**Kick-off: driverless cart for tractor axles**

Our tractor assembly line moves finished steering drive axles by forklift, and the aisles are too busy for it. We need a driverless guided cart that takes one axle, wheels fitted, from the crane to the stations and raises it there. Plan for 60 carts a year.

**The load**
- Rated payload is 1500 kg. The common axle weighs 1100 kg.
- Tyres are 1330 mm across and 340 wide, with centres 2770 apart.
- The housing has a flat keel 46 wide, 125 below the axle's centre line. Its flanks rise from there at 45° to a width of 190.
- Some 1100 kg axles travel at creep speed, and stand, with one 205 kg wheel missing.
- The crane may set an axle down 30 mm off sideways and 40 mm off lengthwise.

**What it must do**
- Raise the load 80 mm within 15 s, and hold it without power.
- Keep the tyres at least 100 mm off the floor.
- Travel at 0.5 m/s or more, both ways, and stop within 0.3 m.
- Use aisles 3 m wide, and turn on the spot inside a 4 m circle with the axle's wheels straight.
- Cross raised joints of 15 mm and dips of 8 mm.
- Follow the magnetic tape and station tags already on the floor.
- Run 8 hours a shift, then charge from our 48 V, 30 A chargers.
- If it dies in an aisle, one person with hand tools must be able to free it for towing.

**Limits**
- Without an axle: 1400 x 1300 mm in plan and 600 kg at most.
- Dry indoor use, IP20.
- People walk beside it. It must detect them on every side, also in front of overhanging tyres, and satisfy ISO 3691-4.

How it drives, lifts and holds the axle is open, as are processes and suppliers.

# The design

## What the axle does to the cart

Two load cases govern.

- **Full load:** 1500 kg on a cart taken as 480 kg, 1980 kg in all.
- **One wheel missing:** 895 kg remain, and the centre of mass moves 205 × 1385 / 895 = 317 mm toward the other wheel.

The tyre sets the height. Its radius is 665 mm, so the axle's centre line must lie at 765 or more. I put it at 810 with the lift down, since at 780 a 15 mm joint would leave the right tyre only 80 mm clear. The keel is then at 685, which leaves 335 mm above a 350 mm high body for the lift.

## Choices that shape the cart

| Question | Option | At the brief's limits | Result |
|---|---|---|---|
| Axle's direction | Across travel | 2770 + 340 = 3110 mm wide | Does not fit a 3 m aisle |
| | Along travel | 1.39 m wide with the cart | Chosen |
| Drive wheels | Fixed, between four casters | An 8 mm dip leaves them hanging | Loses traction |
| | Sprung | A loaded spot turn takes an estimated 1000 Nm: 2.5 kN of pull, so 4.2 kN of spring at a grip of 0.6. The empty cart weighs 4.7 kN | Casters almost unloaded when empty |
| | On rockers with a caster | Wheel load grows with payload | Chosen |
| Lift | Two screws, posts alone keep it level | 3.3 kNm over four 30 mm posts: 310 MPa, with bushes loaded at their edges | Would bind |
| | Four screws | Two more screws and bearing sets, and a drive across 570 mm | More to keep in step |
| | Two screws and a levelling shaft | 7.4 kN in each link | Chosen |

The lift and the battery stand side by side, so the axle lies 150 mm in front of the cart's middle. The price is uneven wheel loads.

## Keeping the drive wheels down

Each side has a rocker with a drive wheel 140 mm from its pivot and a caster 310 mm on the other side. The pivots take 430/590 of the axle's weight and the wheels 310/450 of that, so the drive wheels carry half. The front one sees 14.7 × 0.5 × 0.69 + 4.7/4 = 6.2 kN, or nearly 6.8 with the axle 40 mm off lengthwise; it is rated for 1100 kg.

The rockers swing 4° and 2°. With both wheels on the obstacle, that allows a bump of about 20 mm and a dip of 10.

Free rockers support the chassis only as far right as their pivots, at x = 140. A one-wheeled axle, set down 40 mm off, has its centre at up to x = 337. So a hydraulic lock stands over each rocker, shut without power. The two share at least (1730 − 659) Nm / 0.352 m = 3.0 kN. If a dip leaves the drive wheels hanging, the right casters carry 10.0 kN and the locks share 10.0 × 310/352 = 8.8 kN. Each is rated for 10. They stay shut at standstill and open in travel, for which such an axle is loaded with its remaining wheel at the left.

## Travel drive

- **Torque:** 2.39 Nm × 50 × 0.9 gives 108 Nm a wheel. Rated at 105, both pull 2100 N. Rolling at 2% and accelerating at 0.3 m/s² needs 390 + 590 = 980 N.
- **Spot turn:** rated pull gives 2100 × 0.4 = 840 Nm, under the estimated 1000. Turns use the motors' short-time torque; the reducers allow 260 Nm a wheel.
- **Bearings:** the wheel overhangs, so the outboard bearing takes 6.8 × 108.5/64.5 = 11.4 kN. It has two rows; its life at this load is to be tested. The reducer's shaft carries torque only.

## Lifting 15 kN and keeping it level

One motor drives a 40:1 bevel gearbox. Its gear meshes with two equal gears, one on each Tr36 x 6 screw.

- **Force:** 2.39 × 40 × 0.85 × 0.97 = 79 Nm. At 34% screw efficiency this lifts 28 kN, against 15.4 with the table. At 21%, with dry screws, it is still 17 kN.
- **Speed:** 75 rpm × 6 mm = 7.5 mm/s.
- **Holding:** the lead angle is 3.3°, which locks itself. A safety nut follows 1.5 mm under each main nut.

Both screws stand on one line across the cart and cannot resist pitch. A 40 mm shaft with levers and two links, 450 mm apart, makes both table ends rise alike. Four posts guide the table and carry its end stops, which stand 84 mm apart. Inductive switches trip 2 mm before each, which leaves 80; stops 80 apart would leave only 76.

## Seating an axle that arrives crooked

With one wheel off and 40 mm of crane error, the centre of mass lies up to 357 mm from the middle. Two V cradles 880 mm apart span it. Their 45° rubber pads catch the keel from 38 mm aside. Nothing blocks it lengthwise. A nylon saddle, 70 mm high, gives a third seat, and 30 mm packers lift the cradles to match it.

## Pieces at 60 carts a year

This volume pays for jigs but not for tooling, so nearly everything is cut, bent, sawn or machined from stock. Faces that must align are machined after welding.

| Pieces | Material | Process and what it asks |
|---|---|---|
| Floor plate | S355, 8 mm | Laser; slots locate the uprights and bulkheads |
| Bulkheads, uprights, gussets, skirts | S235 | Laser; skirts bent |
| Frame tubes, tier bars, carrier beam | S355 tube | Sawn, tier bars mitred; closed tubes vented |
| Swing arms, rocker pads, jack lugs | S355, 20 mm | Plasma; the arms' seats machined afterwards |
| Pivot ears, hub carriers, wheel shafts, gears | C45 | Sawn and bored; turned; hobbed |
| Levelling shaft, levers | S355 | Ground bar; laser; pin holes reamed after welding |
| Bush seats, post pads, nut plates | S235 | Cut from plate; seats machined on the welded frames |
| Guide posts, bushes | 42CrMo4, phosphor bronze | Turned; posts ground and chromed |
| Gear bridge | 6061-T6 | Milled; all three gear axes bored in one set-up |
| Shells, hood, guards | S235, 3 and 2 mm | Laser and bend; coated |
| Cradles, their packers, their pads, saddle | S355, 6061-T6, NBR, PA6 | Laser and saw; sawn and drilled; cut sheet; milled |
| Equipment plates | 5052-H32, 6 mm | Laser, tapped |

Motors, reducers, wheels, casters, screws with nuts, bearings, links, locks, battery, drives, scanners and controllers are bought.

## Power, people and cables

A 48 V, 80 Ah battery feeds three servo drives through a 60 A fuse, an isolator and two contactors. The charge socket is dead until the charger's plug is in.

A safety scanner behind each wall looks out through the skirt, 55 mm above the floor. Its field reaches past the overhanging tyres. Two emergency stops open contactors and brake supply after a ramp of 0.5 s at most.

Signal cables cross the cart in a square tube, and power cables pass grommets in the bulkheads. Free loops serve rockers and table. There are no hoses, since the locks hold their own oil.

## Building and servicing it

1. Weld and coat the chassis. Bolt in the bench-built rockers from below, then the locks and casters.
2. Fit sensors, equipment plates and levelling shaft, then the battery tray.
3. Dowel the finished lower tier to the chassis. Lower the table onto its posts, seat the nuts and pin the links.
4. Slide on both shells, then fit the battery, charge box and hood.

A drive wheel draws off its shaft inside its well. Ten turns of each jack screw, from above, raise the drive wheels about 10 mm, and the cart rolls on casters.

## Verdict against the brief

One need is missed and holds up the release: joints, from standstill or with one wheel missing. Whether ramps can be laid, and how steep, has to be worked out with the buyer; the model has no other cure.

| Target | Result |
|---|---|
| 60 a year | Met: no dedicated tooling |
| 1500 kg | Lift and drive wheels met: 28 kN against 15.4, and 6.8 kN on a wheel rated for 10.8. The strength of table, chassis and their welds isn't shown and has to be worked out; proof load to be tested |
| One wheel missing | Standing: met by calculation with locks shut, 8.8 kN on two rated for 10 each, but only with the axle strapped, and the strap has still to be added. Creeping: to be tested, on level floor only |
| Set down 30 and 40 mm off | Caught from 38 mm aside, no end stop lengthwise; whether it slides home on the rubber is to be tested |
| 80 mm in 15 s, held | Met: the 80 mm between the switches take 10.7 s, and the screws lock themselves |
| Tyres 100 mm clear | Met: 145 mm on level floor. On a 15 mm joint, with the axle 40 mm off and the left casters on it, trailing 40 mm inward, the right tyre sinks 15 × (1225 + 40) / (590 − 40) = 35 mm, to 110 |
| 0.5 m/s | Met: 0.63 m/s |
| Stop in 0.3 m | 0.14 m at 1.4 m/s² plus 0.06 m of response; to be tested |
| 3 m aisle, 4 m circle | Sizes met: 1.39 m, and 3.62 m with the axle 40 mm off lengthwise. Turning on the spot at full load needs more than rated torque and is to be tested |
| Joints 15, dips 8 mm | The rockers allow about 20 and 10 mm and the skirt clears 20; climbing a square 15 mm edge at full load is to be tested. Missed from standstill: the front drive wheel needs 6.2 kN × 53 mm = 329 Nm, the reducer allows 260. Can the buyer lay ramps there? Missed with one wheel missing, though the locks are open in travel: a joint takes 6.3 kN of push, against 2.1 of grip |
| Tape and tags | Met: two tape sensors and a tag reader |
| 8 hours | To be tested: 3840 Wh allows 480 W on average |
| 48 V, 30 A chargers | Met: 40 A charge fuse |
| Dead cart freed by hand | Met: two jack screws, and eyes for a tow rope |
| 1400 x 1300 mm | Met: 1235 x 1152, with beam end and stop buttons |
| 600 kg | Not settled: the wheel loads assume 480 kg, but a rough sum of the pieces gives some 550, close to the limit. Add up their masses exactly before release, and redo the wheel loads |
| IP20 | To be tested |
| People, ISO 3691-4 | To be tested, also the lift's stop for anyone within 1.5 m; the scanners' protective field reaches 3 |

The weak spots are:

- With a one-wheeled axle, shut locks would stop the rockers, and the drive wheels could hang over a dip or beside a joint, without drive or brake. So the cart turns round before loading, if need be, to have the remaining wheel at the left: the weight then lies left of the pivots, and the locks open in travel. Loaded the other way, the cart would lean 2° onto its jack screws as they open. Starting against a square 15 mm joint is still missed without ramps: the left casters need 8.4 kN × 45/60 = 6.3 kN of push, and the drive wheels grip with 3.5 × 0.6 = 2.1.
- No strap holds a complete axle; its weight and the pads' grip do. With one wheel off, 895 × 108 / 960 = 101 kg on the other tyre could tip it, so each cart needs a loose ratchet strap, which isn't in the model yet. It goes round housing and beam at the right cradle, clear of the steering pipes, at the cost of a hand step.
- The power bay is open from above, so dropped parts can fall onto cased units. This stays open until a cover over the bay is drawn.
- The lift's sides are open, so it moves slowly with the sounder on. Hands could still be crushed, so the safety controller stops it while the scanners see anyone within 1.5 m of the body: 1.2 m of reach, and 1.6 m/s × 0.2 s of walking until it stands.

design.py (build123d, millimetres) builds the pieces and their assembly, and ends with product, the parts list, where each made piece names the folder of its shop programs. Its other words: bodies: what moves as one, the first standing still; joins: how the copies of a body hold; joints: a tree, each at 0 in the pose drawn; stops: copies that meet at the end of a range; loops: pins that close a linkage; couples: gears, screws, belts and cables; followers: pushed along until they touch; rolls: how it runs on the floor; cables: drawn only; order: each copy with the way it comes from, and how far; show: about six seconds of the product at work; along: threaded on before the wire is fixed; carries: the load of its use; yearly: how many are made in a year; spec: the ratings, loads, sizes and flows of such a product; drives: what moves each axis; tools: tool points with their payload. Part 1 of 4:

FILE: design.py
"""Guided cart that carries a tractor axle on a powered lift table. It travels along x; the controls face -y."""

import math

from build123d import *


# Threads and screws
PITCH = {3: 0.5, 4: 0.7, 5: 0.8, 6: 1, 8: 1.25, 10: 1.5, 12: 1.75, 16: 2}
CLEAR = {3: 3.4, 4: 4.5, 5: 5.5, 6: 6.6, 8: 9, 10: 11, 16: 17.5}
CAP_HEAD = {3: (5.5, 2.5), 4: (7, 3), 5: (8.5, 4), 6: (10, 5), 8: (13, 6), 10: (16, 8), 12: (18, 10), 16: (24, 14)}  # ISO 4762: head, key
SUNK_HEAD = 2.24  # ISO 10642, times the thread
KEY_W = 8  # DIN 6885, for shafts of 22 to 30
KEY_H = 7
KEYWAY_SHAFT = 4  # depth in the shaft
KEYWAY_HUB = 3.3  # depth in the hub
WASHER_D = 45  # end washer
WASHER_T = 6
LOCK_T = 2  # lock washer
END_TAP = 24  # depth of the M10 thread in each shaft end
LEAD_IN = 0.5  # chamfer on shafts and bores
VENT_D = 5  # vent in each closed tube
DOWEL_D = 10
DOWEL_FIT = 0.03  # tight in the chassis, loose in the tier
SEAT_GRIP = 0.01  # k5 bearing seats
NIPPLE_L = 5.5  # thread of a grease nipple, DIN 71412 A M6

# Body
BODY_L = 1200
BODY_W = 1100
BODY_Z = 70  # lower edge of the walls
TOP_Z = 350  # top of rim and deck
SKIN = 3  # sheet of the shells
WALL_H = TOP_Z - SKIN - BODY_Z
WALL_SEAM_Y = -40  # where the front and the rear shell meet
TOP_SEAM_Y = 55
SEAM = 1
RIM_FRONT = 65
RIM_RIGHT = 50
RIM_LEFT = 105
RIM_PAD_L = 145  # the rim's wide corners at the right
RIM_PAD_W = 175
RIM_STEP_Y = -92
RIM_BACK_Y = 12
RIM_TONGUE_X = -20  # the slotted strip in front of the lower tier
RIM_SLOT_L = 80
RIM_SLOT_PITCH = 130
RIM_TONGUE_L = 560
RIM_SEAM_X = -255  # where the rim's two plates meet
RIM_PATCH = (120, 78)  # a plate that lies on the rim's rear corner
PANEL_HOLE = 22.3  # IEC 60947-5-1 button hole
PANEL_THREAD = 22
POWER_AT = (-105, 208)  # x, z on the front wall
KEY_AT = (92, 260)
STOP_AT = (92, 212)
SKIRT_BACK = 25
SKIRT_H = 50
SKIRT_T = 4
WINDOW_W = 750  # the scanners look out through windows that are cut from the skirt's top edge, under the walls
WINDOW_H = 29
WINDOW_POST = 12
WINDOW_POST_Y = 200
SIDE_WINDOW = (10, 480)  # from the middle of each long side
LUG_L = 40
LUG_W = 25
LUG_T = 12
LUG_HOLE = 13
LUG_X = 300
LUG_YS = (110, 230)
HOOD_L = 880
HOOD_W = 330
HOOD_H = 80
HOOD_Y = 245
COVER_T = 2
HOOD_POST = 15
HOOD_SCREWS = (850, 290)
BOX_W = 84  # the black charge box
BOX_H = 137
BOX_X = 483
CLEAT_L = 320
CLEAT_T = 12
CLEAT_H = 30
CLEAT_HOLE_Z = 18
CLEAT_PITCH = 148
SILL = (25, 300, 6)  # the strip on the deck beside the box
SOUNDER_Z = 430
SOUNDER_PITCH = 28
SOUND_HOLE = 8
ISOLATOR_Z = 452
CHARGE_Z = 400
REAR_STOP_AT = (-92, 212)
RADIO_AT = (92, 212)
LID_SCREW_Z = 460  # the box's inner side is a lid
SERVICE_HATCH = (160, 260)  # in the deck under hood and box, over contactors and fuses
SERVICE_X = 426
JACK_WAY = 36  # in the deck, for a socket wrench

# Chassis
PLATE_T = 8
PLATE_GAP = 5  # from the bottom plate to the walls' outside
FLOOR_Z = BODY_Z + PLATE_T
TUBE = 60
TUBE_WALL = 4  # of the duct tube
TUBE_R = 6
CROSS_WALL = 6  # of beams and hanger posts: it takes the M6 threads of the battery tray, and keeps the side beams square where the posts twist them
CROSS_R = 8
FRAME_Z = 280  # underside of the beams
SIDE_Y = 490
SIDE_L = 1070
FRAME_TOP = FRAME_Z + TUBE
CROSS_L = 2 * SIDE_Y - TUBE
BULKHEAD_W = 540
BULKHEAD_TAB_Y = 120
UPRIGHT_W = 90
UPRIGHT_X = 310
TAB_L = 40  # tabs that locate the uprights for welding
TAB_H = 6
TAB_PLAY = 0.2
DUCT_AT = (-215, 215)  # y, z of the cable ways in the bulkheads
POWER_WAY = (55, 215)
MOTOR_WAY = (215, 150)
BIG_WAY = 50
SMALL_WAY = 20
SENSOR_WAYS = [(540, 270), (-540, -270), (-411, 0)]
MOTOR_SLOT_W = 224
WHEEL_WELL_X = 190  # from the motors' slot as far as this
WHEEL_WELL_Y = (255, 516)  # wide enough to draw a wheel off its shaft
ARM_SLOT_GAP = 10
CASTER_WELL_D = 244
EYE_L = 60  # three eyes for hoisting and towing
EYE_H = 44
EYE_T = 12
EYE_HOLE = 22
EYE_YS = (-270, 270, -50)  # two on the right cross beam, one on the left

# Casters: the left pair stands under the chassis, the right pair under the rockers
CASTER_X = 450
CASTER_Y = 400
CASTER_H = 200
CASTER_D = 150
CASTER_W = 50
TRAIL = 40
CASTER_PLATE = (135, 110, 8)
CASTER_BOLTS = (105, 80)  # standard pattern for a plate of 135 x 110
CASTER_AXLE = 20
PAD_L = 160
PAD_W = 200
PAD_T = 20
GUSSET_X = 70
PAD_Y = SIDE_Y + TUBE / 2 - PAD_W / 2
PAD_TOP = CASTER_H + PAD_T
ROCKER_PAD = 150

# Travel drive; lengths along the axle count from the cart's middle
WHEEL_D = 200
WHEEL_W = 70
WHEEL_Y = 400
TREAD_T = 15
AXLE_Z = WHEEL_D / 2
WHEEL_BORE = 30
WHEEL_HUB = (380, 425)  # from, to
WHEEL_KEY_L = 36
REDUCER_FACE = 280
REDUCER_L = 120
REDUCER_D = 115
REDUCER_SPIGOT = 80
REDUCER_PCD = 100
REDUCER_RATIO = 50
OUTPUT_D = 25
OUTPUT_L = 55  # standard 120 frame: spigot 80, bolt circle 100, shaft 25 x 55
OUTPUT_KEY_L = 40
SPIGOT_H = 4
MOTOR_SQUARE = 80  # standard 80 frame: spigot 70, bolt circle 90, shaft 19
MOTOR_L = 150
MOTOR_SPIGOT = 70
MOTOR_PCD = 90
MOTOR_SHAFT = 19
MOTOR_FACE = REDUCER_FACE - REDUCER_L
MOTOR_SOCKETS = (55, 95, 132)  # power, brake and encoder, behind the flange
INNER_BEARING = (40, 68, 15)  # 6008
OUTER_BEARING = (35, 62, 20)
SEAL = (35, 50, 7)  # DIN 3760
INNER_AT = REDUCER_FACE + SPIGOT_H
OUTER_AT = 346
OUTER_FLOAT = 0.3  # the inboard bearing locates the shaft
RUN_OUT_D = 10  # cross hole in which the socket's keyway ends
CARRIER_END = 376
CARRIER_D = 80
CARRIER_FLANGE_D = 120
CARRIER_FLANGE_T = 20
SHAFT_COLLAR_D = 46

# Rockers
# Each swing arm has a drive wheel at one end and a caster at the other; the two are mirror images. The drive wheels carry half of any load.
# The left casters stay down to 0.3 g of braking; the brakes give 0.14 g at full load.
ARM_AT = REDUCER_FACE + CARRIER_FLANGE_T
ARM_T = 20
ARM_PIVOT = 140  # from the axle, toward the caster
ARM_DIP = 2  # degrees, until the caster's pad meets the jack screw: a dip of 10 mm under the wheel
ARM_BUMP = 4  # degrees, until the arm meets its perch: a bump of 20 mm
ARM_HUB_H = 68
ARM_STOP_H = 57
ARM_STOP_X = (70, 120)
ARM_WAIST = (200, 45, 55)  # from the axle; above and below it
ARM_NECK = (375, 135, 55)  # from the axle; top and underside, clear of the swivelling caster
ARM_TIP = 535
BOSS_D = 60
BOSS_AT = 290
BOSS_L = 180
PIN_D = 25
PIN_PLAY = 0.04
BUSH_D = 32
BUSH_L = 27
BUSH_FLANGE_D = 42
BUSH_FLANGE_T = 3
BUSH_PRESS = 0.06  # interference in the boss
BUSH_CLOSE = 0.04  # by which pressing closes the bore
EAR_W = 70
EAR_H = 80
EAR_T = 25
EAR_RISE = 60  # from the pin to the perch
EAR_BOLTS = 48
EAR_TAP = 21
EAR_PLAY = 0.5
EAR_IN = BOSS_AT - BUSH_FLANGE_T - EAR_PLAY
EAR_OUT = BOSS_AT + BOSS_L + BUSH_FLANGE_T + EAR_PLAY
PIN_L = EAR_OUT - EAR_IN + 2 * EAR_T + 12
KEEPER_L = 42
KEEPER_W = 26
KEEPER_T = 5
KEEPER_BITE = 4  # into the pin's slot
KEEPER_PITCH = 20
KEEPER_RISE = 24
KEEPER_TAP = 14
PERCH_W = 80
PERCH_T = 30
PERCH_Y = (253, 528)
PERCH_Z = AXLE_Z + EAR_RISE
HANGER_L = FRAME_Z - PERCH_Z - PERCH_T
JACK_X = 425  # ten turns of each jack screw lift the drive wheels, and a dead cart rolls on its casters
JACK_Y = 430
JACK_L = 70  # its head seats on the lug after the ten turns, before the arm can be forced against its perch
JACK_HEAD = (24, 10)  # ISO 4017 M16: across flats, high
JACK_NUT_H = 14.8  # two nuts are jammed on each screw under its lug: backed up until they seat, it stands at its gap again, and only its head is ever turned
JACK_JAM_H = 8  # ISO 4035
JACK_GAP = 10.3
JACK_LUG = (135, 135, 20)
JACK_EDGE = 30  # from the screw to the lug's left edge

# Rocker locks
# A plunger follows each rocker's pad, and a seat valve that is shut without power traps the oil behind it. The valves are open only in travel.
RAM_X = 492
RAM_Y = 420
RAM_D = 40
RAM_WAY = 42  # hole in the lug
RAM_SPAN = (-40, 50)  # from the lug's top
RAM_FLANGE = (60, 12)
RAM_BOLTS = 44
RAM_COIL = (28, 65, 32)  # across, reach, height over the lug
RAM_SOCKET_X = 53
PLUNGER_D = 20
PLUNGER_L = 55
PLUNGER_OUT = 26
PLUNGER_IN = 13
PISTON = (28, 10)

# Lift: lower tier
LIFT_X = -40  # middle of the lower tier
LIFT_Y = -210
STROKE = 84  # between the end stops; the limit switches leave 80
TIER_L = 750
TIER_W = 490
BAR = 50
BAR_WALL = 4
TIER_TOP = TOP_Z + BAR
CROSS_DX = (TIER_L - BAR) / 2
CROSS_XS = (LIFT_X - CROSS_DX, LIFT_X + CROSS_DX)
POST_DX = 285  # from the tier's middle
POST_DY = 155
POST_D = 35
POST_PLAY = 0.2  # the posts only guide, and the levelling shaft takes what would pitch the table
POST_Z = 200  # lower end
STEM_D = 30  # the part of a post that runs in its bush
SEAT_W = TIER_W - 2 * BAR - 2 * POST_DY
SEAT_T = 19  # faced from plate of 20
SEAT_TOP = TIER_TOP + 3
GUIDE_D = 42
GUIDE_FLANGE_D = 76
GUIDE_FLANGE_T = 8
GUIDE_PCD = 60
GUIDE_NECK_D = 44
GUIDE_NECK_L = 12
GUIDE_L = SEAT_TOP - POST_Z - STROKE
GUIDE_TOP = GUIDE_FLANGE_T + GUIDE_NECK_L
STEM_L = SEAT_TOP + GUIDE_TOP - POST_Z
KEEL_L = 600  # a deep plate under each long bar carries the screws' thrust to the tier's ends
KEEL_H = 110
KEEL_END_H = 30
KEEL_BELLY = 200
KEEL_NOTCH = (70, 65)  # for the rim of a gear, and its way off the shaft
KEEL_DY = TIER_W / 2 - TUBE_R
GEAR_COVER = (400, 69)
GEAR_COVER_BOLTS = 340
FOOT_L = 220
FOOT_W = 35
FOOT_T = 10
FOOT_BOLT_DX = 305
FOOT_BOLT_DY = 85
BEARER_W = 50
BEARER_T = 15
BEARER_DX = 60
BRIDGE_BOLT_DY = 100
BRIDGE_L = 380
BRIDGE_W = 160
BRIDGE_T = 40
BRIDGE_SINK = 11
BRIDGE_Z = TOP_Z + BEARER_T
BRIDGE_TOP = BRIDGE_Z + BRIDGE_T
TAPER_BEARING = (25, 47, 15)  # 32005
LIFT_SEAL = (35, 42, 4)  # above and below each pair, which is packed with grease
LIP_D = LIFT_SEAL[1]
CAP_D = 78
CAP_T = 5
CAP_PCD = 60
MODULE = 2.5
TEETH = 62
BACKLASH = 0.2
GEAR_Z = 325
GEAR_FACE = 20
GEAR_L = 35
GEAR_HUB_D = 50
GEAR_KEY_L = 28
SPACER_D = LIFT_SEAL[0]
SPACER_L = BRIDGE_TOP - 2 * TAPER_BEARING[2] - GEAR_Z - GEAR_L
GUARD_L = 2 * (KEEL_DY - PLATE_T - COVER_T)
GUARD_W = 2 * (BEARER_DX + COVER_T) + BEARER_W
GUARD_H = 47
GUARD_END_H = 20
GUARD_Z = 301
GUARD_EAR = 30
GUARD_BOLTS = 280
GUARD_TAP = 10
SCREW_D = 36  # Tr36 x 6: its root of 29 leaves a full shoulder round the journal
SCREW_LEAD = 6
SCREW_TOP = 645
JOURNAL_D = 25
NUT_D = 48
NUT_L = 45
NUT_FLANGE_D = 76
NUT_FLANGE_T = 18
NUT_PCD = 62
NUT_HOLES = 6
NUT_SETTINGS = 15  # holes in the plate: with the nut's six they set its height in steps of 0.2
NUT_BOLTS = 3
SAFETY_NUT_L = 30  # runs unloaded under the nut, and takes the table if that wears through
WEAR_GAP = 1.5  # between the two when new
SAFETY_FLANGE_T = 8
DRIVER_D = 8  # three shoulder pins in the nut's free holes keep the safety nut from turning, and let the gap close
DRIVER_L = 10
DRIVER_STUD = 6
GEARBOX_RATIO = 40
GEARBOX_CUBE = 90
GEARBOX_FLANGE = 130
GEARBOX_BOLTS = 112
GEARBOX_SPIGOT = 60
GEARBOX_AXIS = 72  # height of the input shaft
GEARBOX_L = 175
LIFT_MOTOR_D = 96
LIFT_MOTOR_L = 250
LIFT_MOTOR_SQUARE = 100
LIFT_MOTOR_BOLTS = 84
LIFT_MOTOR_COVER = (86, 4)
FLANGE_T = 12

# Lift: table
TABLE_L = 925
TABLE_Z = 530  # underside, lowered
TABLE_TOP = TABLE_Z + BAR
TABLE_X = LIFT_X + TIER_L / 2 - TABLE_L / 2
POST_PAD_L = 110
POST_PAD_IN = 25
POST_PAD_OUT = 60
POST_PAD_T = 12
POST_SINK = 4
POST_SEAT_D = 36  # each post finds its place before its screw is tightened
POST_TAP = 32
POST_L = TABLE_TOP + POST_SINK - POST_Z
NUT_PLATE_L = 130
NUT_PLATE_IN = 45
NUT_PLATE_T = 20
NUT_SINK = 1
NUT_FLOAT = 1  # each nut finds its place before its screws are tightened
STRUT_L = 135
STRUT_DX = 65
BEAM_L = 1144
BEAM_W = 130
BEAM_H = 50
BEAM_WALL = 6
BEAM_X = -55
BEAM_Y = -150
BEAM_Z = TABLE_TOP + BEAM_H / 2
BEAM_TOP = TABLE_TOP + BEAM_H
BEAM_FRONT = BEAM_Y - BEAM_W / 2
BEAM_END = BEAM_X + BEAM_L / 2 + PLATE_T
END_PLATE_T = 20
END_BUFFER_T = 10
END_BOLTS = 70
RAIL_L = 1130
RAIL_W = 25
RAIL_T = 10
RAIL_GAUGE = 95
RAIL_END_BOLTS = 1060
RAIL_MID_X = -290  # a screw between the left cradle and the saddle, away from where the beam bends most
SADDLE_X = 215
SADDLE_STEP = 40  # pitch of the holes that set it further in
SADDLE_L = 40
SADDLE_H = 70
SADDLE_FLOOR = 55  # height of the trough
SADDLE_FLAT = 46
SADDLE_GRIP = 10
# The axle's housing lies on rubber pads in two low V cradles, which span its centre of mass even with one wheel off
# Nothing stops it lengthwise, so a crane may set it down 50 mm off along its length and 38 across; the pads' grip holds it to 0.4 g.
# The pads end 38 above the housing's keel: the lowered cart passes 42 under an axle that it has left at full lift.
CRADLE_SPAN = 880
CRADLE_L = 100
CRADLE_W = 170
CRADLE_T = 12
PACKER_T = 30  # under each cradle: keeps the tyres 100 off the floor on a joint of 15
CRADLE_LAND = 6  # for the horns' welds
CRADLE_BOLTS = 76
HORN_L = 50
HORN_H = 40
HORN_PAD = (50, 8)  # up the slope, thick
LEG = 30
LEG_WALL = 2
LEG_X = -465
LEG_YS = (-435, -340)
LEG_PLATE_T = 10
PLUG_T = 3
PLUG_GRIP = 0.04
LEG_Z = PAD_TOP + 12
LEG_L = TABLE_Z - LEG_PLATE_T - LEG_Z - PLUG_T
OVERRUN = 2  # from each limit switch's trip to the lift's stop
SWITCH_ZS = (LEG_Z + PLUG_T + OVERRUN, LEG_Z + PLUG_T + STROKE - OVERRUN)
SWITCH_SET = 5  # each way in its slot
SWITCH_D = 12
BRACKET_W = 56
BRACKET_H = 136
BRACKET_OFF = 10  # from the caster pad
BRACKET_BOLTS = 32
JUNCTION_X = -225
JUNCTION_SIZE = (150, 70, 80)
JUNCTION_Z = 570
LOAD_SENSOR_X = -90
LOAD_SENSOR_SIZE = (60, 60, 40)
BEAM_HOLE_Z = 596
LOAD_SENSOR_Z = 610

# Lift: levelling shaft
# Both screws stand on one line across the cart. A shaft under the tier, with a lever and a link near each end, makes the table's two ends rise alike,
# and takes the moment of a load that lies off the screws into the bulkheads. The links are set to length with the table level.
LEVEL_Y = -130
LEVEL_Z = 190
LEVEL_D = 40
LEVEL_PLAY = 0.04
LEVEL_END_GAP = 3
LEVER_R = 60
LEVER_HUB_D = 64
LEVER_TIP_D = 40
CLEVIS_T = 10  # levers and lugs are pairs of plates
LINK_DX = 225  # from the screws
LINK_TOP = (-92, 505)  # y, z of the upper pins
LINK_BALL = (16, 20, 21)  # rod end ISO 12240-4, series K, M16: bore, face, width
LINK_EYE = (42, 15)
LINK_SHANK = 55  # from each eye to its lock nut
LINK_FLATS = 24
LINK_PLAY = 0.2  # in its clevis
LINK_PIN = (40, 18, 24, 11)  # ISO 7379 16 x 40: shoulder, M12 thread, head, its height
LINK_WASHER = (13, 24, 2.5)
LINK_NUT = (18, 10.8)  # self-locking; it draws the clevis onto the rod end's ball
LINK_NUT_COLLAR = (17, 14.4, 3.6)  # holds the nylon insert: across at its root and its top, high
LINK_LUG_END = 20
OVAL_FLANGE = (175, 102, 14)  # oval flange bearing for a shaft of 40: long, wide, thick
OVAL_BOLTS = 143.5
OVAL_HOLE = 14
OVAL_BOSS = (90, 36)
OVAL_RING = (52, 2, 51)  # inner ring: across, from, to
OVAL_SET_AT = 44
BEARING_BAR = (180, 60, 30)

# Battery and electrics
BATTERY_L = 600
BATTERY_W = 230
BATTERY_H = 215
BATTERY_Y = 203
BATTERY_Z = 200
BATTERY_POLES = (270, 235, 200)  # plus, minus, charge
BATTERY_POLE_Z = 122
BATTERY_NICHE = 70
BATTERY_DATA_X = 165
GRIP_X = 100  # two sunk handles
GRIP_POCKET = (60, 130, 50)
GRIP_D = 16
POLE_L = 20
POLE_TAP = 12
FUSE_CUBE = 26
TRAY_LIP_L = 560
TRAY_LIP_H = 25
TRAY_FLANGE = 365
TRAY_BOLT_DY = 85
STRAP_W = 50
STRAP_FLANGE = 358
FOAM_L = 560
FOAM_T = 6
FOAM_SQUEEZE = 2
STRAP_Z = BATTERY_Z + BATTERY_H + FOAM_T - FOAM_SQUEEZE
HATCH_L = 720
HATCH_BACK = 335
DECK_PAD_D = 12
DECK_PAD_YS = (70, 430)
PANEL_X = 460
PANEL_L = 510
PANEL_W = 220
PANEL_T = 6
PANEL_RISE = 40  # over the scanner
BOARD_RISE = 10
PANEL_BOLTS = (196, 486)
PANEL_TOP = FLOOR_Z + PANEL_RISE + PANEL_T
UNIT_EAR = 8
UNIT_BASE = 3
SOCKET_H = 12
SERVO_SIZE = (140, 44, 100)
SERVO_YS = (-222, -172, -122)
SERVO_SOCKETS = range(-56, 57, 28)  # encoder, motor, CAN and logic supply, safe stop, power
SERVO_LAMP = (-64, -16)
CONVERTER_SIZE = (140, 60, 40)
CONVERTER_Y = -62
CONVERTER_SOCKETS = (-45, 45)
CHOPPER_SIZE = (140, 44, 50)
CHOPPER_Y = 0
CHOPPER_SOCKETS = (0,)
PRECHARGE_SIZE = (90, 40, 35)
PRECHARGE_AT = (35, 58)
PRECHARGE_SOCKETS = (-30, 0, 30)
BUS_SIZE = (180, 44, 30)
BUS_Y = 120
BUS_SOCKETS = range(-80, 81, 20)
CONTACTOR_SIZE = (64, 52, 60)
CONTACTOR_Y = 205
CONTACTOR_XS = (-65, -10, 45)  # charge, first and second of the drives
CONTACTOR_SOCKETS = (-22, 0, 22)
CONTROL_X = -505
CONTROL_W = 130
CONTROL_BOLTS = (110, PANEL_BOLTS[1])
CONTROLLER_SIZE = (230, 110, 45)
CONTROLLER_Y = -107
CONTROLLER_SOCKETS = range(-100, 101, 20)
SAFETY_SIZE = (190, 100, 45)
SAFETY_Y = 138
SAFETY_SOCKETS = range(-83, 83, 11)
SAFETY_STAGGER = 22  # they stand in two rows
SCANNER_IN = 82  # one hangs head down behind each of the four walls, and looks out 55 mm above the floor
SCANNER_X = BODY_L / 2 - SCANNER_IN
SIDE_SCANNER_AT = (-200, BODY_W / 2 - SCANNER_IN)
SCANNER_SIZE = (100, 106, 42)
SCANNER_HEAD = (80, 70, 38)  # across at its root and its tip, high
SCANNER_Z = 105
SCANNER_BOLTS = (56, 60)
SCANNER_TAP = 9
SCANNER_SOCKET = (25, 11)  # aside, and under its base
SCANNER_WELL = (120, 128)
SCANNER_HAT = (80, 120, 92)  # the bracket: long, wide, reach of its flanges
SCANNER_HAT_BOLTS = (56, 160)
GUIDE_X = 440
GUIDE_SIZE = (180, 25, 30)
GUIDE_BOLTS = 150
SENSOR_BAR_T = 15
READER_X = -230
READER_SIZE = (80, 80, 35)
READER_BOLTS = 60
BOARD_L = 172
BOARD_W = 80
BOARD_T = 1.6
BOARD_HOLE = 3.2
BOARD_BOLTS = (162, 70)
BOARD_PROPS = [(0, -35), (40, 35)]  # two more posts, behind the plugs
BOARD_AT = (-90, 180)  # y, z on the right bulkhead
BOARD_SUPPLY = (-36, 31)
BOARD_CONTROL = (14, 31)
BOARD_OUTPUTS = [(x, -31) for x in range(-65, 66, 26)]  # sounder; front, lift and rear brake; front and rear lock

# Cargo
CARGO_X = -20
CARGO_Z = 810
HOUSING_HALF = 95
CASING_X = (-80, 260)  # the planetary casing's shoulders
KING_X = 1265  # from the axle's middle to each steering axis
KING_OFFSET = 120  # from there to the tyre's middle
STEER = 14  # degrees
TYRE_D = 1330
TYRE_W = 340
TYRE_LUGS = 18
LUG_HEIGHT = 50
CARGO_RIM_D = 700
CARGO_DROP = CARGO_Z - BEAM_TOP - SADDLE_FLOOR

STANDING = (Align.CENTER, Align.CENTER, Align.MIN)
HANGING = (Align.CENTER, Align.CENTER, Align.MAX)
UNDERSIDE = Plane(origin=(0, 0, 0), x_dir=(1, 0, 0), z_dir=(0, 0, -1))


def grid(length, width, x=0, y=0):
    """The four corners of a rectangle about x, y."""
    return [(x + i * length / 2, y + j * width / 2) for j in (-1, 1) for i in (-1, 1)]


def bolt_circle(pcd, x=0, y=0):
    """Four holes on a circle, at 45 degrees to the axes."""
    return grid(pcd / math.sqrt(2), pcd / math.sqrt(2), x, y)


def ring_of(count, pcd):
    """Holes evenly round a circle, the first on +y."""
    return [(-pcd / 2 * math.sin(k * math.tau / count), pcd / 2 * math.cos(k * math.tau / count)) for k in range(count)]


def pair(pitch, x=0, y=0):
    """Two places along x."""
    return [(x - pitch / 2, y), (x + pitch / 2, y)]


def ears(size):
    """The two screw holes of a cased unit."""
    return pair(size[0] + 2 * UNIT_EAR)


# Hole patterns, each in the coordinates of the piece that has them
LUG_SPOTS = [(s * x, side * y, turn) for side in (-1, 1) for s in (-1, 1) for x, y, turn in
             [(LUG_X, BODY_W / 2 - SKIN - LUG_HOLE, 90 - 90 * side), *((BODY_L / 2 - SKIN - LUG_HOLE, y, -90 * s) for y in LUG_YS)]]
CONTROL_HOLES = [(0, y + dy) for size, y in ((CONTROLLER_SIZE, CONTROLLER_Y), (SAFETY_SIZE, SAFETY_Y)) for dy, _ in ears(size)]
STANDOFF_HOLES = grid(*PANEL_BOLTS, PANEL_X) + grid(*CONTROL_BOLTS, CONTROL_X)
SCANNER_HOLES = [hole for side in (-1, 1) for hole in
                 grid(*SCANNER_HAT_BOLTS, side * SCANNER_X) + grid(*SCANNER_HAT_BOLTS[::-1], SIDE_SCANNER_AT[0], side * SIDE_SCANNER_AT[1])]
GUIDE_HOLES = grid(2 * GUIDE_X, GUIDE_BOLTS)
READER_HOLES = grid(READER_BOLTS, READER_BOLTS, READER_X)
UNIT_HOLES = ([(x + dx, y) for size, x, y in [*((SERVO_SIZE, 0, y) for y in SERVO_YS), (CONVERTER_SIZE, 0, CONVERTER_Y), (CHOPPER_SIZE, 0, CHOPPER_Y),
                                              (PRECHARGE_SIZE, *PRECHARGE_AT), (BUS_SIZE, 0, BUS_Y)] for dx, _ in ears(size)]
              + [(x, CONTACTOR_Y + dy) for x in CONTACTOR_XS for dy, _ in ears(CONTACTOR_SIZE)])
BOARD_POSTS = grid(*BOARD_BOLTS) + BOARD_PROPS
BOARD_HOLES = [(BOARD_AT[0] + x, BOARD_AT[1] + y - FLOOR_Z) for x, y in BOARD_POSTS]
BULKHEAD_WAYS = [(y, z - FLOOR_Z) for y, z in (DUCT_AT, POWER_WAY, MOTOR_WAY, (-MOTOR_WAY[0], MOTOR_WAY[1]))]
TRAY_HOLES = [(BATTERY_Y + dy, 0) for dy in (-TRAY_BOLT_DY, 0, TRAY_BOLT_DY)]
CASTER_HOLES = grid(*CASTER_BOLTS, 0, CASTER_Y - PAD_Y)
KEEPER_HOLES = pair(KEEPER_PITCH, 0, KEEPER_RISE)
PERCH_HOLES = [hole for y in (EAR_IN - EAR_T / 2, EAR_OUT + EAR_T / 2) for hole in pair(EAR_BOLTS, 0, y)]
FOOT_HOLES = [(FOOT_BOLT_DX, -FOOT_BOLT_DY), (FOOT_BOLT_DX, FOOT_BOLT_DY)]
SCREW_SEATS = pair(2 * POST_DY)
BRIDGE_HOLES = grid(2 * BRIDGE_BOLT_DY, 2 * BEARER_DX)
CAP_HOLES = [hole for seat in SCREW_SEATS for hole in bolt_circle(CAP_PCD, *seat)]
RAM_SEAT = (RAM_X - JACK_X, RAM_Y - JACK_Y)
RAM_HOLES = grid(RAM_BOLTS, RAM_BOLTS, *RAM_SEAT)
GEAR_COVER_HOLES = pair(GEAR_COVER_BOLTS, 0, -GEAR_COVER[1] / 2)
CRADLE_XS = [x for x, _ in pair(CRADLE_SPAN, CARGO_X)]
CRADLE_HOLES = grid(CRADLE_BOLTS, RAIL_GAUGE)
RAIL_HOLES = pair(RAIL_END_BOLTS) + [(x - BEAM_X, 0) for x in (*CRADLE_XS, RAIL_MID_X, SADDLE_X - SADDLE_STEP / 2)]
RAIL_TAPS = [(SADDLE_X - k * SADDLE_STEP - BEAM_X, 0) for k in range(3)] + [hole for x in CRADLE_XS for hole in pair(CRADLE_BOLTS, x - BEAM_X)]
BEAM_TOP_HOLES = [(x, side * RAIL_GAUGE / 2) for side in (-1, 1) for x, _ in RAIL_HOLES]
JUNCTION_HOLES = [(x, BEAM_HOLE_Z - JUNCTION_Z) for x, _ in ears(JUNCTION_SIZE)]
LOAD_SENSOR_HOLES = [(20, -14), (20, 4)]
BEAM_FRONT_HOLES = [(x0 + x - BEAM_X, z0 + z - BEAM_Z) for x0, z0, spots in
                    ((JUNCTION_X, JUNCTION_Z, JUNCTION_HOLES), (LOAD_SENSOR_X, LOAD_SENSOR_Z, LOAD_SENSOR_HOLES)) for x, z in spots]
CLEAT_HOLES = [(k * CLEAT_PITCH, 0) for k in (-1, 0, 1)]
LID_HOLES = pair(HOOD_W - 2 * (COVER_T + LUG_HOLE), 0, LID_SCREW_Z - TOP_Z)


# Features that many pieces share


def holes(spots, d, on=Plane.XY, depth=None):
    """Holes square to a plane: through, or so deep."""
    with Locations(on), Locations(*spots):
        Hole(d / 2, depth)


def lead_in(spots, d, on):
    """Chamfers the mouths of bores in a plane."""
    with Locations(on), Locations(*spots):
        Cone(d / 2, d / 2 + LEAD_IN, LEAD_IN, align=HANGING, mode=Mode.SUBTRACT)


def blind_taps(spots, thread, depth, on):
    """Tapped holes, drilled three pitches deeper than the thread."""
    holes(spots, thread, on, depth)
    holes(spots, thread - PITCH[thread], on, depth + 3 * PITCH[thread])


def turned(*steps, bore=()):
    """Half section about z. Steps and bore are (diameter, from, to), rising; outer corners get a lead-in chamfer."""
    outside = [(d / 2, z) for d, low, high in steps for z in (low, high)]
    inside = [(d / 2, z) for d, low, high in bore or [(0, steps[0][1], steps[-1][2])] for z in (low, high)]
    points = outside + inside[::-1]
    corners = [b for a, b, c in zip(points[-1:] + points, points, points[1:] + points[:1])
               if b[0] and (b[0] - a[0]) * (c[1] - b[1]) > (b[1] - a[1]) * (c[0] - b[0])]
    with BuildSketch(Plane.XZ) as half:
        Polygon(*points, align=None)
        chamfer([v for v in half.vertices() if any(math.dist((v.X, v.Y), c) < 0.001 for c in corners)], LEAD_IN)
    return half.sketch


def folded(path, t):
    """Section in XZ of a sheet whose underside follows a path of square bends; the inside radius is one thickness."""
    path = [Vector(p) for p in path]
    ways = [(b - a).normalized() for a, b in zip(path, path[1:])]
    lefts = [Vector(-w.Y, w.X) * t for w in ways]
    upper = [path[0] + lefts[0], *(p + a + b for p, a, b in zip(path[1:], lefts, lefts[1:])), path[-1] + lefts[-1]]
    with BuildSketch(Plane.XZ) as section:
        with BuildLine():
            Polyline(*path, *upper[::-1], close=True)
        make_face()
        for under, over, a, b in zip(path[1:], upper[1:], ways, ways[1:]):
            for corner, radius in zip((under, over) if a.cross(b).Z > 0 else (over, under), (2 * t, t)):
                fillet(section.vertices().sort_by_distance(corner)[0], radius)
    return section.sketch


def channel(width, height):
    """Path of a U that is open upward."""
    return [(-width / 2, height), (-width / 2, 0), (width / 2, 0), (width / 2, height)]


def hat(width, rise, reach):
    """Path of a U with a flange outward at each side."""
    return [(-reach, rise), *channel(width, rise), (reach, rise)]


def tube_section(width, height, wall, radius=TUBE_R):
    """Hollow section across x."""
    with BuildSketch(Plane.YZ) as section:
        RectangleRounded(width, height, radius)
        RectangleRounded(width - 2 * wall, height - 2 * wall, radius - wall, mode=Mode.SUBTRACT)
    return section.sketch


def shaft_keyway(d, middle, length):
    """Round-ended keyway along z, on the +x side of a shaft."""
    with BuildSketch(Plane.YZ.offset(d / 2 - KEYWAY_SHAFT)) as slot:
        with Locations((0, middle)):
            SlotOverall(length, KEY_W, rotation=90)
    return slot.sketch


def hub_keyway(d, low, high):
    """Keyway along z, on the +x side of a bore."""
    with Locations((0, 0, low)):
        Box(d / 2 + KEYWAY_HUB, KEY_W, high - low, align=(Align.MIN, Align.CENTER, Align.MIN), mode=Mode.SUBTRACT)


def rod(d, low, high, mode=Mode.ADD, on=Plane.XY):
    """A cylinder along a plane's normal."""
    with Locations(on), Locations((0, 0, low)):
        Cylinder(d / 2, high - low, align=STANDING, mode=mode)


# Chassis weldment


def make_bottom_plate():
    with BuildPart() as plate:
        with BuildSketch() as outline:
            Rectangle(BODY_L - 2 * PLATE_GAP, BODY_W - 2 * PLATE_GAP)
            Rectangle(MOTOR_SLOT_W, 2 * WHEEL_WELL_Y[1], mode=Mode.SUBTRACT)
            with GridLocations(0, sum(WHEEL_WELL_Y), 1, 2):
                Rectangle(WHEEL_WELL_X, WHEEL_WELL_Y[1] - WHEEL_WELL_Y[0], align=(Align.MIN, Align.CENTER), mode=Mode.SUBTRACT)
            with GridLocations(0, 2 * ARM_AT + ARM_T, 1, 2):
                Rectangle(ARM_TIP + ARM_SLOT_GAP, ARM_T + 2 * ARM_SLOT_GAP, align=(Align.MIN, Align.CENTER), mode=Mode.SUBTRACT)
            with Locations(*pair(BODY_L - 2 * (SKIRT_BACK + SKIRT_T) - SCANNER_WELL[0])):
                Rectangle(*SCANNER_WELL, mode=Mode.SUBTRACT)
            with Locations((SIDE_SCANNER_AT[0], 0)), GridLocations(0, BODY_W - 2 * (SKIRT_BACK + SKIRT_T) - SCANNER_WELL[0], 1, 2):
                Rectangle(*SCANNER_WELL[::-1], mode=Mode.SUBTRACT)
            fillet(outline.vertices(), PLATE_T)
            with GridLocations(2 * CASTER_X, 2 * CASTER_Y, 2, 2):
                Circle(CASTER_WELL_D / 2, mode=Mode.SUBTRACT)
            with Locations(*grid(2 * CROSS_DX, 2 * BULKHEAD_TAB_Y, LIFT_X)):
                Rectangle(PLATE_T + 2 * TAB_PLAY, TAB_L + 2 * TAB_PLAY, mode=Mode.SUBTRACT)
            with Locations(*grid(2 * UPRIGHT_X, 2 * SIDE_Y)):
                Rectangle(TAB_L + 2 * TAB_PLAY, PLATE_T + 2 * TAB_PLAY, mode=Mode.SUBTRACT)
        extrude(amount=PLATE_T)
        holes(SENSOR_WAYS, SMALL_WAY)
        holes([spot[:2] for spot in LUG_SPOTS], CLEAR[6])
        holes(STANDOFF_HOLES + GUIDE_HOLES + READER_HOLES + SCANNER_HOLES, 5)
    return plate.part


SKIRT_PATH = channel(BODY_W - 2 * SKIRT_BACK, BODY_L / 2 - SKIRT_BACK - SEAM / 2)
WINDOW_EDGES = [-WINDOW_W / 2, *(y + dy for y, _ in pair(2 * WINDOW_POST_Y) for dy, _ in pair(WINDOW_POST)), WINDOW_W / 2]
END_WINDOWS = list(zip(WINDOW_EDGES[::2], WINDOW_EDGES[1::2]))
SKIRT_SIDE = Plane(origin=(0, 0, BODY_L / 2 - SKIRT_BACK), x_dir=(0, 0, -1), z_dir=(1, 0, 0))


def skirt_windows(spans, on=Plane.XY):
    """Notches in the skirt's top edge, each from one place to another along it."""
    with BuildSketch(on) as windows:
        for start, end in spans:
            with Locations(((start + end) / 2, -SKIRT_H / 2)):
                RectangleRounded(end - start, 2 * WINDOW_H, SKIRT_T)
    return windows.sketch


def make_skirt():
    with BuildPart() as skirt:
        extrude(folded(SKIRT_PATH, SKIRT_T), SKIRT_H / 2, both=True)
        extrude(skirt_windows(END_WINDOWS), SKIRT_T, mode=Mode.SUBTRACT)
        extrude(skirt_windows([SIDE_WINDOW], SKIRT_SIDE), BODY_W / 2, both=True, mode=Mode.SUBTRACT)
    return skirt.part


def make_bulkhead():
    with BuildPart() as bulkhead:
        with BuildSketch():
            Rectangle(BULKHEAD_W, FRAME_Z - FLOOR_Z, align=(Align.CENTER, Align.MIN))
            with Locations(*pair(2 * BULKHEAD_TAB_Y, 0, -TAB_H / 2)):
                Rectangle(TAB_L, TAB_H)
        extrude(amount=PLATE_T)
        holes(BULKHEAD_WAYS, BIG_WAY)
        holes(BOARD_HOLES, 3)
    return bulkhead.part


def make_upright():
    with BuildPart() as upright:
        with BuildSketch():
            Rectangle(UPRIGHT_W, FRAME_Z - FLOOR_Z, align=(Align.CENTER, Align.MIN))
            Rectangle(TAB_L, TAB_H, align=(Align.CENTER, Align.MAX))
        extrude(amount=PLATE_T)
    return upright.part


def make_side_beam():
    with BuildPart() as beam:
        extrude(tube_section(TUBE, TUBE, CROSS_WALL, CROSS_R), SIDE_L / 2, both=True)
    return beam.part


def make_cross_beam():
    with BuildPart() as beam:
        extrude(tube_section(TUBE, TUBE, CROSS_WALL, CROSS_R), CROSS_L / 2, both=True)
        holes(TRAY_HOLES, 6, Plane.XY.offset(TUBE / 2), 2 * CROSS_WALL)
    return beam.part


DUCT_L = 2 * CROSS_DX - PLATE_T


def make_duct_tube():
    with BuildPart() as duct:
        extrude(tube_section(TUBE, TUBE, TUBE_WALL), DUCT_L / 2, both=True)
    return duct.part


def make_gusset():
    height, toe = FRAME_Z - PAD_TOP, PAD_W - TUBE / 2 - 20
    with BuildPart() as gusset:
        with BuildSketch():
            Polygon((-toe, 0), (TUBE / 2, 0), (TUBE / 2, height), (-TUBE / 2, height), (-toe, PLATE_T), align=None)
        extrude(amount=PLATE_T)
    return gusset.part


PAD_EDGE = Plane(origin=(0, -PAD_W / 2, PAD_T / 2), x_dir=(1, 0, 0), z_dir=(0, -1, 0))
PAD_EDGE_TAP = 12


def make_caster_pad():
    with BuildPart() as pad:
        with BuildSketch():
            RectangleRounded(PAD_L, PAD_W, 5)
        extrude(amount=PAD_T)
        holes(CASTER_HOLES, 10)
        blind_taps(pair(BRACKET_BOLTS), 6, PAD_EDGE_TAP, PAD_EDGE)
    return pad.part


def make_hanger_post():
    with BuildPart() as post:
        extrude(tube_section(TUBE, TUBE, CROSS_WALL, CROSS_R), HANGER_L / 2, both=True)
        holes([(0, 0)], VENT_D, Plane.XY.offset(TUBE / 2), 2 * CROSS_WALL)
    return post.part


def make_pivot_perch():
    """Lies on its back: a rocker's ears are screwed to the upper face."""
    with BuildPart() as perch:
        with Locations((0, sum(PERCH_Y) / 2, 0)):
            Box(PERCH_W, PERCH_Y[1] - PERCH_Y[0], PERCH_T, align=STANDING)
        blind_taps(PERCH_HOLES, 10, EAR_TAP, Plane.XY.offset(PERCH_T))
    return perch.part


def make_jack_lug():
    """Takes a jack screw and a rocker lock. It serves both sides, the front one turned over."""
    length, width, t = JACK_LUG
    with BuildPart() as lug:
        with BuildSketch():
            with Locations((-JACK_EDGE, SIDE_Y + TUBE / 2 - JACK_Y)):
                RectangleRounded(length, width, 5, align=(Align.MIN, Align.MAX))
        extrude(amount=t)
        holes([(0, 0)], 16)
        holes([RAM_SEAT], RAM_WAY)
        holes(RAM_HOLES, 6)
    return lug.part


def make_bearing_bar():
    with BuildPart() as bar:
        Box(*BEARING_BAR, align=STANDING)
        holes(pair(OVAL_BOLTS), 12)
    return bar.part


def make_lifting_eye():
    with BuildPart() as eye:
        with BuildSketch() as outline:
            Rectangle(EYE_L, EYE_H, align=(Align.MIN, Align.CENTER))
            fillet(outline.vertices().group_by(Axis.X)[-1], EYE_H / 2 - 2)
        extrude(amount=EYE_T)
        holes([(EYE_L - EYE_H / 2, 0)], EYE_HOLE)
    return eye.part


def make_fixture_pad():
    with BuildPart() as pad:
        with BuildSketch() as outline:
            with Locations((CROSS_DX, 0)):
                Rectangle(BAR - 4, TIER_W - 10)
                Rectangle(BAR / 2 + FOOT_W, FOOT_L, align=(Align.MAX, Align.CENTER))
            fillet(outline.vertices(), 5)
        extrude(amount=TOP_Z - FRAME_TOP)
        holes(FOOT_HOLES, 10)
        holes([(FOOT_BOLT_DX, 0)], DOWEL_D - DOWEL_FIT)
    return pad.part


# Shells and covers

FRONT_WALL_PATH = channel(BODY_L, BODY_W / 2 + WALL_SEAM_Y - SEAM / 2)
REAR_WALL_PATH = channel(BODY_L, BODY_W / 2 - WALL_SEAM_Y - SEAM / 2)
WALL_Z = BODY_Z + WALL_H / 2
FRONT_WALL_HOLES = [(-x, z - WALL_Z) for x, z in (POWER_AT, KEY_AT, STOP_AT)]
REAR_WALL_HOLES = [(x, z - WALL_Z) for x, z in (REAR_STOP_AT, RADIO_AT)]


def make_front_wall():
    with BuildPart() as wall:
        extrude(folded(FRONT_WALL_PATH, SKIN), WALL_H / 2, both=True)
        holes(FRONT_WALL_HOLES, PANEL_HOLE)
    return wall.part


def make_rear_wall():
    with BuildPart() as wall:
        extrude(folded(REAR_WALL_PATH, SKIN), WALL_H / 2, both=True)
        holes(REAR_WALL_HOLES, PANEL_HOLE)
    return wall.part


def rim_plate(side):
    """The rim to the left (-1) or the right (1) of its seam."""
    right, front, back = BODY_L / 2, -BODY_W / 2, TOP_SEAM_Y - SEAM / 2
    edge, pad, tier = front + RIM_FRONT, right - RIM_PAD_L, LIFT_X + TIER_L / 2 + 7
    with BuildPart() as rim:
        with BuildSketch() as outline:
            Polygon((-right, front), (right, front), (right, back), (tier, back), (tier, RIM_BACK_Y), (pad, RIM_BACK_Y), (pad, RIM_STEP_Y),
                    (right - RIM_RIGHT, RIM_STEP_Y), (right - RIM_RIGHT, front + RIM_PAD_W), (pad, front + RIM_PAD_W), (pad, edge),
                    (RIM_LEFT - right, edge), (RIM_LEFT - right, back), (-right, back), align=None)
            with Locations((RIM_TONGUE_X, edge)):
                Rectangle(RIM_TONGUE_L, LIFT_Y - TIER_W / 2 - SEAM - edge, align=(Align.CENTER, Align.MIN))
                with GridLocations(RIM_SLOT_PITCH, 0, 3, 1):
                    Rectangle(RIM_SLOT_L, RIM_FRONT, align=(Align.CENTER, Align.MIN), mode=Mode.SUBTRACT)
            fillet(outline.vertices().filter_by_position(Axis.Y, edge - 1, back - 1), SKIN)
            fillet(outline.vertices().group_by(Axis.Y)[0], 2 * SKIN)
        extrude(amount=SKIN)
        split(bisect_by=Plane(origin=(RIM_SEAM_X + side * SEAM / 2, 0, 0), z_dir=(side, 0, 0)))
    return rim.part


def make_rim():
    return rim_plate(1)


def make_left_rim():
    return rim_plate(-1)


def make_rim_patch():
    with BuildPart() as patch:
        with BuildSketch():
            RectangleRounded(*RIM_PATCH, SKIN, align=(Align.MIN, Align.MAX))
        extrude(amount=SKIN)
    return patch.part


def make_deck():
    with BuildPart() as deck:
        with BuildSketch() as outline:
            with Locations((0, BODY_W / 2)):
                Rectangle(BODY_L, BODY_W / 2 - TOP_SEAM_Y - SEAM / 2, align=(Align.CENTER, Align.MAX))
            fillet(outline.vertices().group_by(Axis.Y)[-1], 2 * SKIN)
            with Locations((LIFT_X, HATCH_BACK)):  # battery hatch, open to the front so that the shell slides off past the battery
                RectangleRounded(HATCH_L, HATCH_BACK, 8, align=(Align.CENTER, Align.MAX), mode=Mode.SUBTRACT)
            with Locations((SERVICE_X, HOOD_Y)):
                RectangleRounded(*SERVICE_HATCH, 8, mode=Mode.SUBTRACT)
        extrude(amount=SKIN)
        holes([(JACK_X, JACK_Y)], JACK_WAY)
    return deck.part


def make_shell_lug():
    with BuildPart() as lug:
        with Locations((0, LUG_HOLE, 0)):
            Box(LUG_L, LUG_W, LUG_T, align=(Align.CENTER, Align.MAX, Align.MIN))
        holes([(0, 0)], 6)
    return lug.part


HOOD_POST_L, HOOD_POST_TAP = HOOD_H - COVER_T, 14


def make_hood_post():
    with BuildPart() as post:
        Box(HOOD_POST, HOOD_POST, HOOD_POST_L, align=STANDING)
        blind_taps([(0, 0)], 6, HOOD_POST_TAP, Plane.XY.offset(HOOD_POST_L))
    return post.part


def make_box_cleat():
    with BuildPart() as cleat:
        with Locations((0, -CLEAT_HOLE_Z, 0)):
            Box(CLEAT_L, CLEAT_H, CLEAT_T, align=(Align.CENTER, Align.MIN, Align.MAX))
        holes(CLEAT_HOLES, 6)
    return cleat.part


def make_box_sill():
    with BuildPart() as sill:
        Box(*SILL, align=STANDING)
    return sill.part


CORNER_GAP = 0.3

def pan_flange(turn, reach, length, height):
    """One flange of a cover that lies on its top. Past the bend it widens, to close the corner."""
    t = COVER_T
    extrude(folded([(0, 0), (reach, 0), (reach, height)], t).rotate(Axis.Z, turn), length / 2 - 2 * t, both=True)
    with Locations(Rot(0, 0, turn)), Locations((reach - t / 2, 0, 3 * t)):
        Box(t, length - 2 * t - 2 * CORNER_GAP, height - 3 * t, align=STANDING)


def make_battery_hood():
    with BuildPart() as hood:
        for turn in (0, 180):
            pan_flange(turn, HOOD_L / 2, HOOD_W, HOOD_H)
            pan_flange(turn + 90, HOOD_W / 2, HOOD_L, HOOD_H)
        holes(grid(*HOOD_SCREWS), CLEAR[6])
    return hood.part


BOX_TOP = TOP_Z + BOX_H
BOX_SIDE_HOLES = [(y, BOX_H - CLEAT_HOLE_Z) for y, _ in CLEAT_HOLES]
BOX_FRONT_HOLES = [(0, BOX_TOP - SOUNDER_Z + dz) for dz, _ in pair(SOUNDER_PITCH)]
BOX_SOUND_HOLE = (0, BOX_TOP - SOUNDER_Z)
BOX_REAR_HOLES = [(0, BOX_TOP - z) for z in (ISOLATOR_Z, CHARGE_Z)]


def make_charge_box():
    with BuildPart() as box:
        pan_flange(0, BOX_W / 2, HOOD_W, BOX_H)
        for turn in (90, 270):
            pan_flange(turn, HOOD_W / 2, BOX_W, BOX_H)
        extrude(folded(channel(HOOD_W, BOX_H), COVER_T).rotate(Axis.Z, 90), BOX_W / 2 - COVER_T, dir=(-1, 0, 0))
        holes(BOX_SIDE_HOLES, CLEAR[6], Plane.YZ.offset(BOX_W / 2), 2 * COVER_T)
        holes(BOX_FRONT_HOLES, CLEAR[4], Plane.XZ.offset(-HOOD_W / 2), 2 * COVER_T)
        holes([BOX_SOUND_HOLE], SOUND_HOLE, Plane.XZ.offset(-HOOD_W / 2), 2 * COVER_T)
        holes(BOX_REAR_HOLES, PANEL_HOLE, Plane.XZ.offset(HOOD_W / 2), 2 * COVER_T)
    return box.part


def make_box_side():
    with BuildPart() as side:
        with BuildSketch() as outline:
            Rectangle(HOOD_W, BOX_H, align=(Align.CENTER, Align.MIN))
            fillet(outline.vertices().group_by(Axis.Y)[-1], 2 * COVER_T)
        extrude(amount=COVER_T)
        holes(LID_HOLES, CLEAR[6])
    return side.part


# Travel drive. z runs along the axle, outward


def make_swing_arm():
    hub, (waist, over, under), (neck, top, bottom) = REDUCER_PCD / 2, ARM_WAIST, ARM_NECK
    with BuildPart() as arm:
        with BuildSketch() as outline:
            Polygon((-ARM_HUB_H, -hub), (-hub, -ARM_HUB_H), (hub, -ARM_HUB_H), (waist, -under), (neck, bottom), (ARM_TIP, bottom), (ARM_TIP, top), (neck, top),
                    (waist, over), *((x, ARM_STOP_H) for x in ARM_STOP_X[::-1]), (hub, ARM_HUB_H), (-hub, ARM_HUB_H), (-ARM_HUB_H, hub), align=None)
            fillet(outline.vertices(), 15)
        extrude(amount=ARM_T)
        holes([(0, 0)], CARRIER_D)
        for face in (UNDERSIDE, Plane.XY.offset(ARM_T)):
            lead_in([(0, 0)], CARRIER_D, face)
        holes([(ARM_PIVOT, 0)], BOSS_D + 2 * TAB_PLAY)
        holes(bolt_circle(REDUCER_PCD), CLEAR[10])
    return arm.part


def make_pivot_boss():
    with BuildPart() as boss:
        revolve(turned((BOSS_D, 0, BOSS_L), bore=[(BUSH_D, 0, BOSS_L)]), Axis.Z)
    return boss.part


def make_rocker_pad():
    with BuildPart() as pad:
        with BuildSketch() as outline:
            with Locations((0, ARM_AT + ARM_T - CASTER_Y)):
                Rectangle(ROCKER_PAD, ROCKER_PAD, align=(Align.CENTER, Align.MIN))
            fillet(outline.vertices().group_by(Axis.Y)[-1], 15)
        extrude(amount=PAD_T)
        holes(grid(*CASTER_BOLTS), 10)
    return pad.part


EAR_FOOT = Plane(origin=(0, EAR_RISE - EAR_H, EAR_T / 2), x_dir=(1, 0, 0), z_dir=(0, -1, 0))


def make_pivot_ear():
    with BuildPart() as ear:
        with Locations((0, EAR_RISE, 0)):
            Box(EAR_W, EAR_H, EAR_T, align=(Align.CENTER, Align.MAX, Align.MIN))
        holes([(0, 0)], PIN_D)
        lead_in([(0, 0)], PIN_D, Plane.XY.offset(EAR_T))
        holes(pair(EAR_BOLTS), CLEAR[10], EAR_FOOT)
        blind_taps(KEEPER_HOLES, 6, KEEPER_TAP, Plane.XY.offset(EAR_T))
    return ear.part


def make_pivot_bush():
    with BuildPart() as bush:
        revolve(turned((BUSH_FLANGE_D, -BUSH_FLANGE_T, 0), (BUSH_D + BUSH_PRESS, 0, BUSH_L), bore=[(PIN_D + BUSH_CLOSE, -BUSH_FLANGE_T, BUSH_L)]), Axis.Z)
    return bush.part


KEEPER_SLOT_AT, KEEPER_SLOT_W = EAR_OUT - EAR_IN + 2 * EAR_T - 0.1, KEEPER_T + 0.2


def make_pivot_pin():
    with BuildPart() as pin:
        revolve(turned((PIN_D - PIN_PLAY, 0, PIN_L)), Axis.Z)
        with Locations((0, PIN_D / 2 - KEEPER_BITE, KEEPER_SLOT_AT)):
            Box(PIN_D, PIN_D, KEEPER_SLOT_W, align=(Align.CENTER, Align.MIN, Align.MIN), mode=Mode.SUBTRACT)
    return pin.part


def make_keeper_plate():
    with BuildPart() as keeper:
        with BuildSketch():
            with Locations((0, PIN_D / 2 - KEEPER_BITE + TAB_PLAY)):
                RectangleRounded(KEEPER_L, KEEPER_W, 3, align=(Align.CENTER, Align.MIN))
        extrude(amount=KEEPER_T)
        holes(KEEPER_HOLES, CLEAR[6])
    return keeper.part


INNER_END, OUTER_END = INNER_AT + INNER_BEARING[2], OUTER_AT + OUTER_BEARING[2]


def make_hub_carrier():
    with BuildPart() as carrier:
        revolve(turned((CARRIER_FLANGE_D, REDUCER_FACE, ARM_AT), (CARRIER_D - 0.05, ARM_AT, ARM_AT + ARM_T), (CARRIER_D - 3, ARM_AT + ARM_T, CARRIER_END),
                       bore=[(REDUCER_SPIGOT, REDUCER_FACE, INNER_AT), (INNER_BEARING[1], INNER_AT, INNER_END), (OUTER_BEARING[1], INNER_END, OUTER_END + OUTER_FLOAT),
                             (SEAL[1], OUTER_END + OUTER_FLOAT, CARRIER_END)]), Axis.Z)
        holes(bolt_circle(REDUCER_PCD), CLEAR[10], Plane.XY.offset(ARM_AT), CARRIER_FLANGE_T)
    return carrier.part


SHAFT_END, SOCKET_END, SOCKET_KEY_END = WHEEL_HUB[1] - 1, REDUCER_FACE + OUTPUT_L + 5, REDUCER_FACE + OUTPUT_L - 3
RUN_OUT, COLLAR_SIDE = [(0, SOCKET_KEY_END + 2)], Plane.YZ.offset(SHAFT_COLLAR_D / 2)


def make_wheel_shaft():
    with BuildPart() as shaft:
        revolve(turned((INNER_BEARING[0] + SEAT_GRIP, INNER_AT, INNER_END), (SHAFT_COLLAR_D, INNER_END, OUTER_AT), (OUTER_BEARING[0] + SEAT_GRIP, OUTER_AT, WHEEL_HUB[0]),
                       (WHEEL_BORE - 0.02, WHEEL_HUB[0], SHAFT_END), bore=[(OUTPUT_D, INNER_AT, SOCKET_END), (0, SOCKET_END, SHAFT_END)]), Axis.Z)
        holes(RUN_OUT, RUN_OUT_D, COLLAR_SIDE, SHAFT_COLLAR_D / 2)
        hub_keyway(OUTPUT_D, INNER_AT, SOCKET_KEY_END)
        extrude(shaft_keyway(WHEEL_BORE, sum(WHEEL_HUB) / 2, WHEEL_KEY_L), KEY_H, mode=Mode.SUBTRACT)
        blind_taps([(0, 0)], 10, END_TAP, Plane.XY.offset(SHAFT_END))
    return shaft.part


def make_end_washer():
    with BuildPart() as washer:
        revolve(turned((WASHER_D, 0, WASHER_T), bore=[(CLEAR[10], 0, WASHER_T)]), Axis.Z)
    return washer.part


# Lift: lower tier and its drive


def mitred_bar(length):
    """A side of a tier: long edge at -y, and a vent underneath."""
    with BuildPart() as bar:
        extrude(tube_section(BAR, BAR, BAR_WALL), length / 2, both=True)
        with BuildSketch():
            Trapezoid(length + 2, BAR + 2, 45)
        extrude(amount=BAR, both=True, mode=Mode.INTERSECT)
        holes([(length / 4, 0)], VENT_D, Plane.XY.offset(-BAR / 2), 2 * BAR_WALL)
    return bar.part


def make_end_bar():
    return mitred_bar(TIER_W)


def make_lower_bar():
    return mitred_bar(TIER_L)


def make_upper_bar():
    return mitred_bar(TABLE_L)


def make_keel():
    right = [(KEEL_BELLY / 2, -KEEL_H), (KEEL_L / 2, -KEEL_END_H), (KEEL_L / 2, 0)]
    with BuildPart() as keel:
        with BuildSketch():
            Polygon(*right, *((-x, y) for x, y in right[::-1]), align=None)
            RectangleRounded(KEEL_NOTCH[0], 2 * KEEL_NOTCH[1], PLATE_T, mode=Mode.SUBTRACT)
        extrude(amount=PLATE_T)
        holes(GEAR_COVER_HOLES, 5)
    return keel.part


def make_gear_cover():
    with BuildPart() as cover:
        with BuildSketch():
            RectangleRounded(*GEAR_COVER, 3, align=(Align.CENTER, Align.MAX))
        extrude(amount=COVER_T)
        holes(GEAR_COVER_HOLES, CLEAR[5])
    return cover.part


def make_bush_seat():
    with BuildPart() as seat:
        with BuildSketch():
            RectangleRounded(SEAT_W, SEAT_W, 5)
        extrude(amount=SEAT_T)
        holes([(0, 0)], GUIDE_D)
        lead_in([(0, 0)], GUIDE_D, Plane.XY.offset(SEAT_T))
        holes(bolt_circle(GUIDE_PCD), 6)
    return seat.part
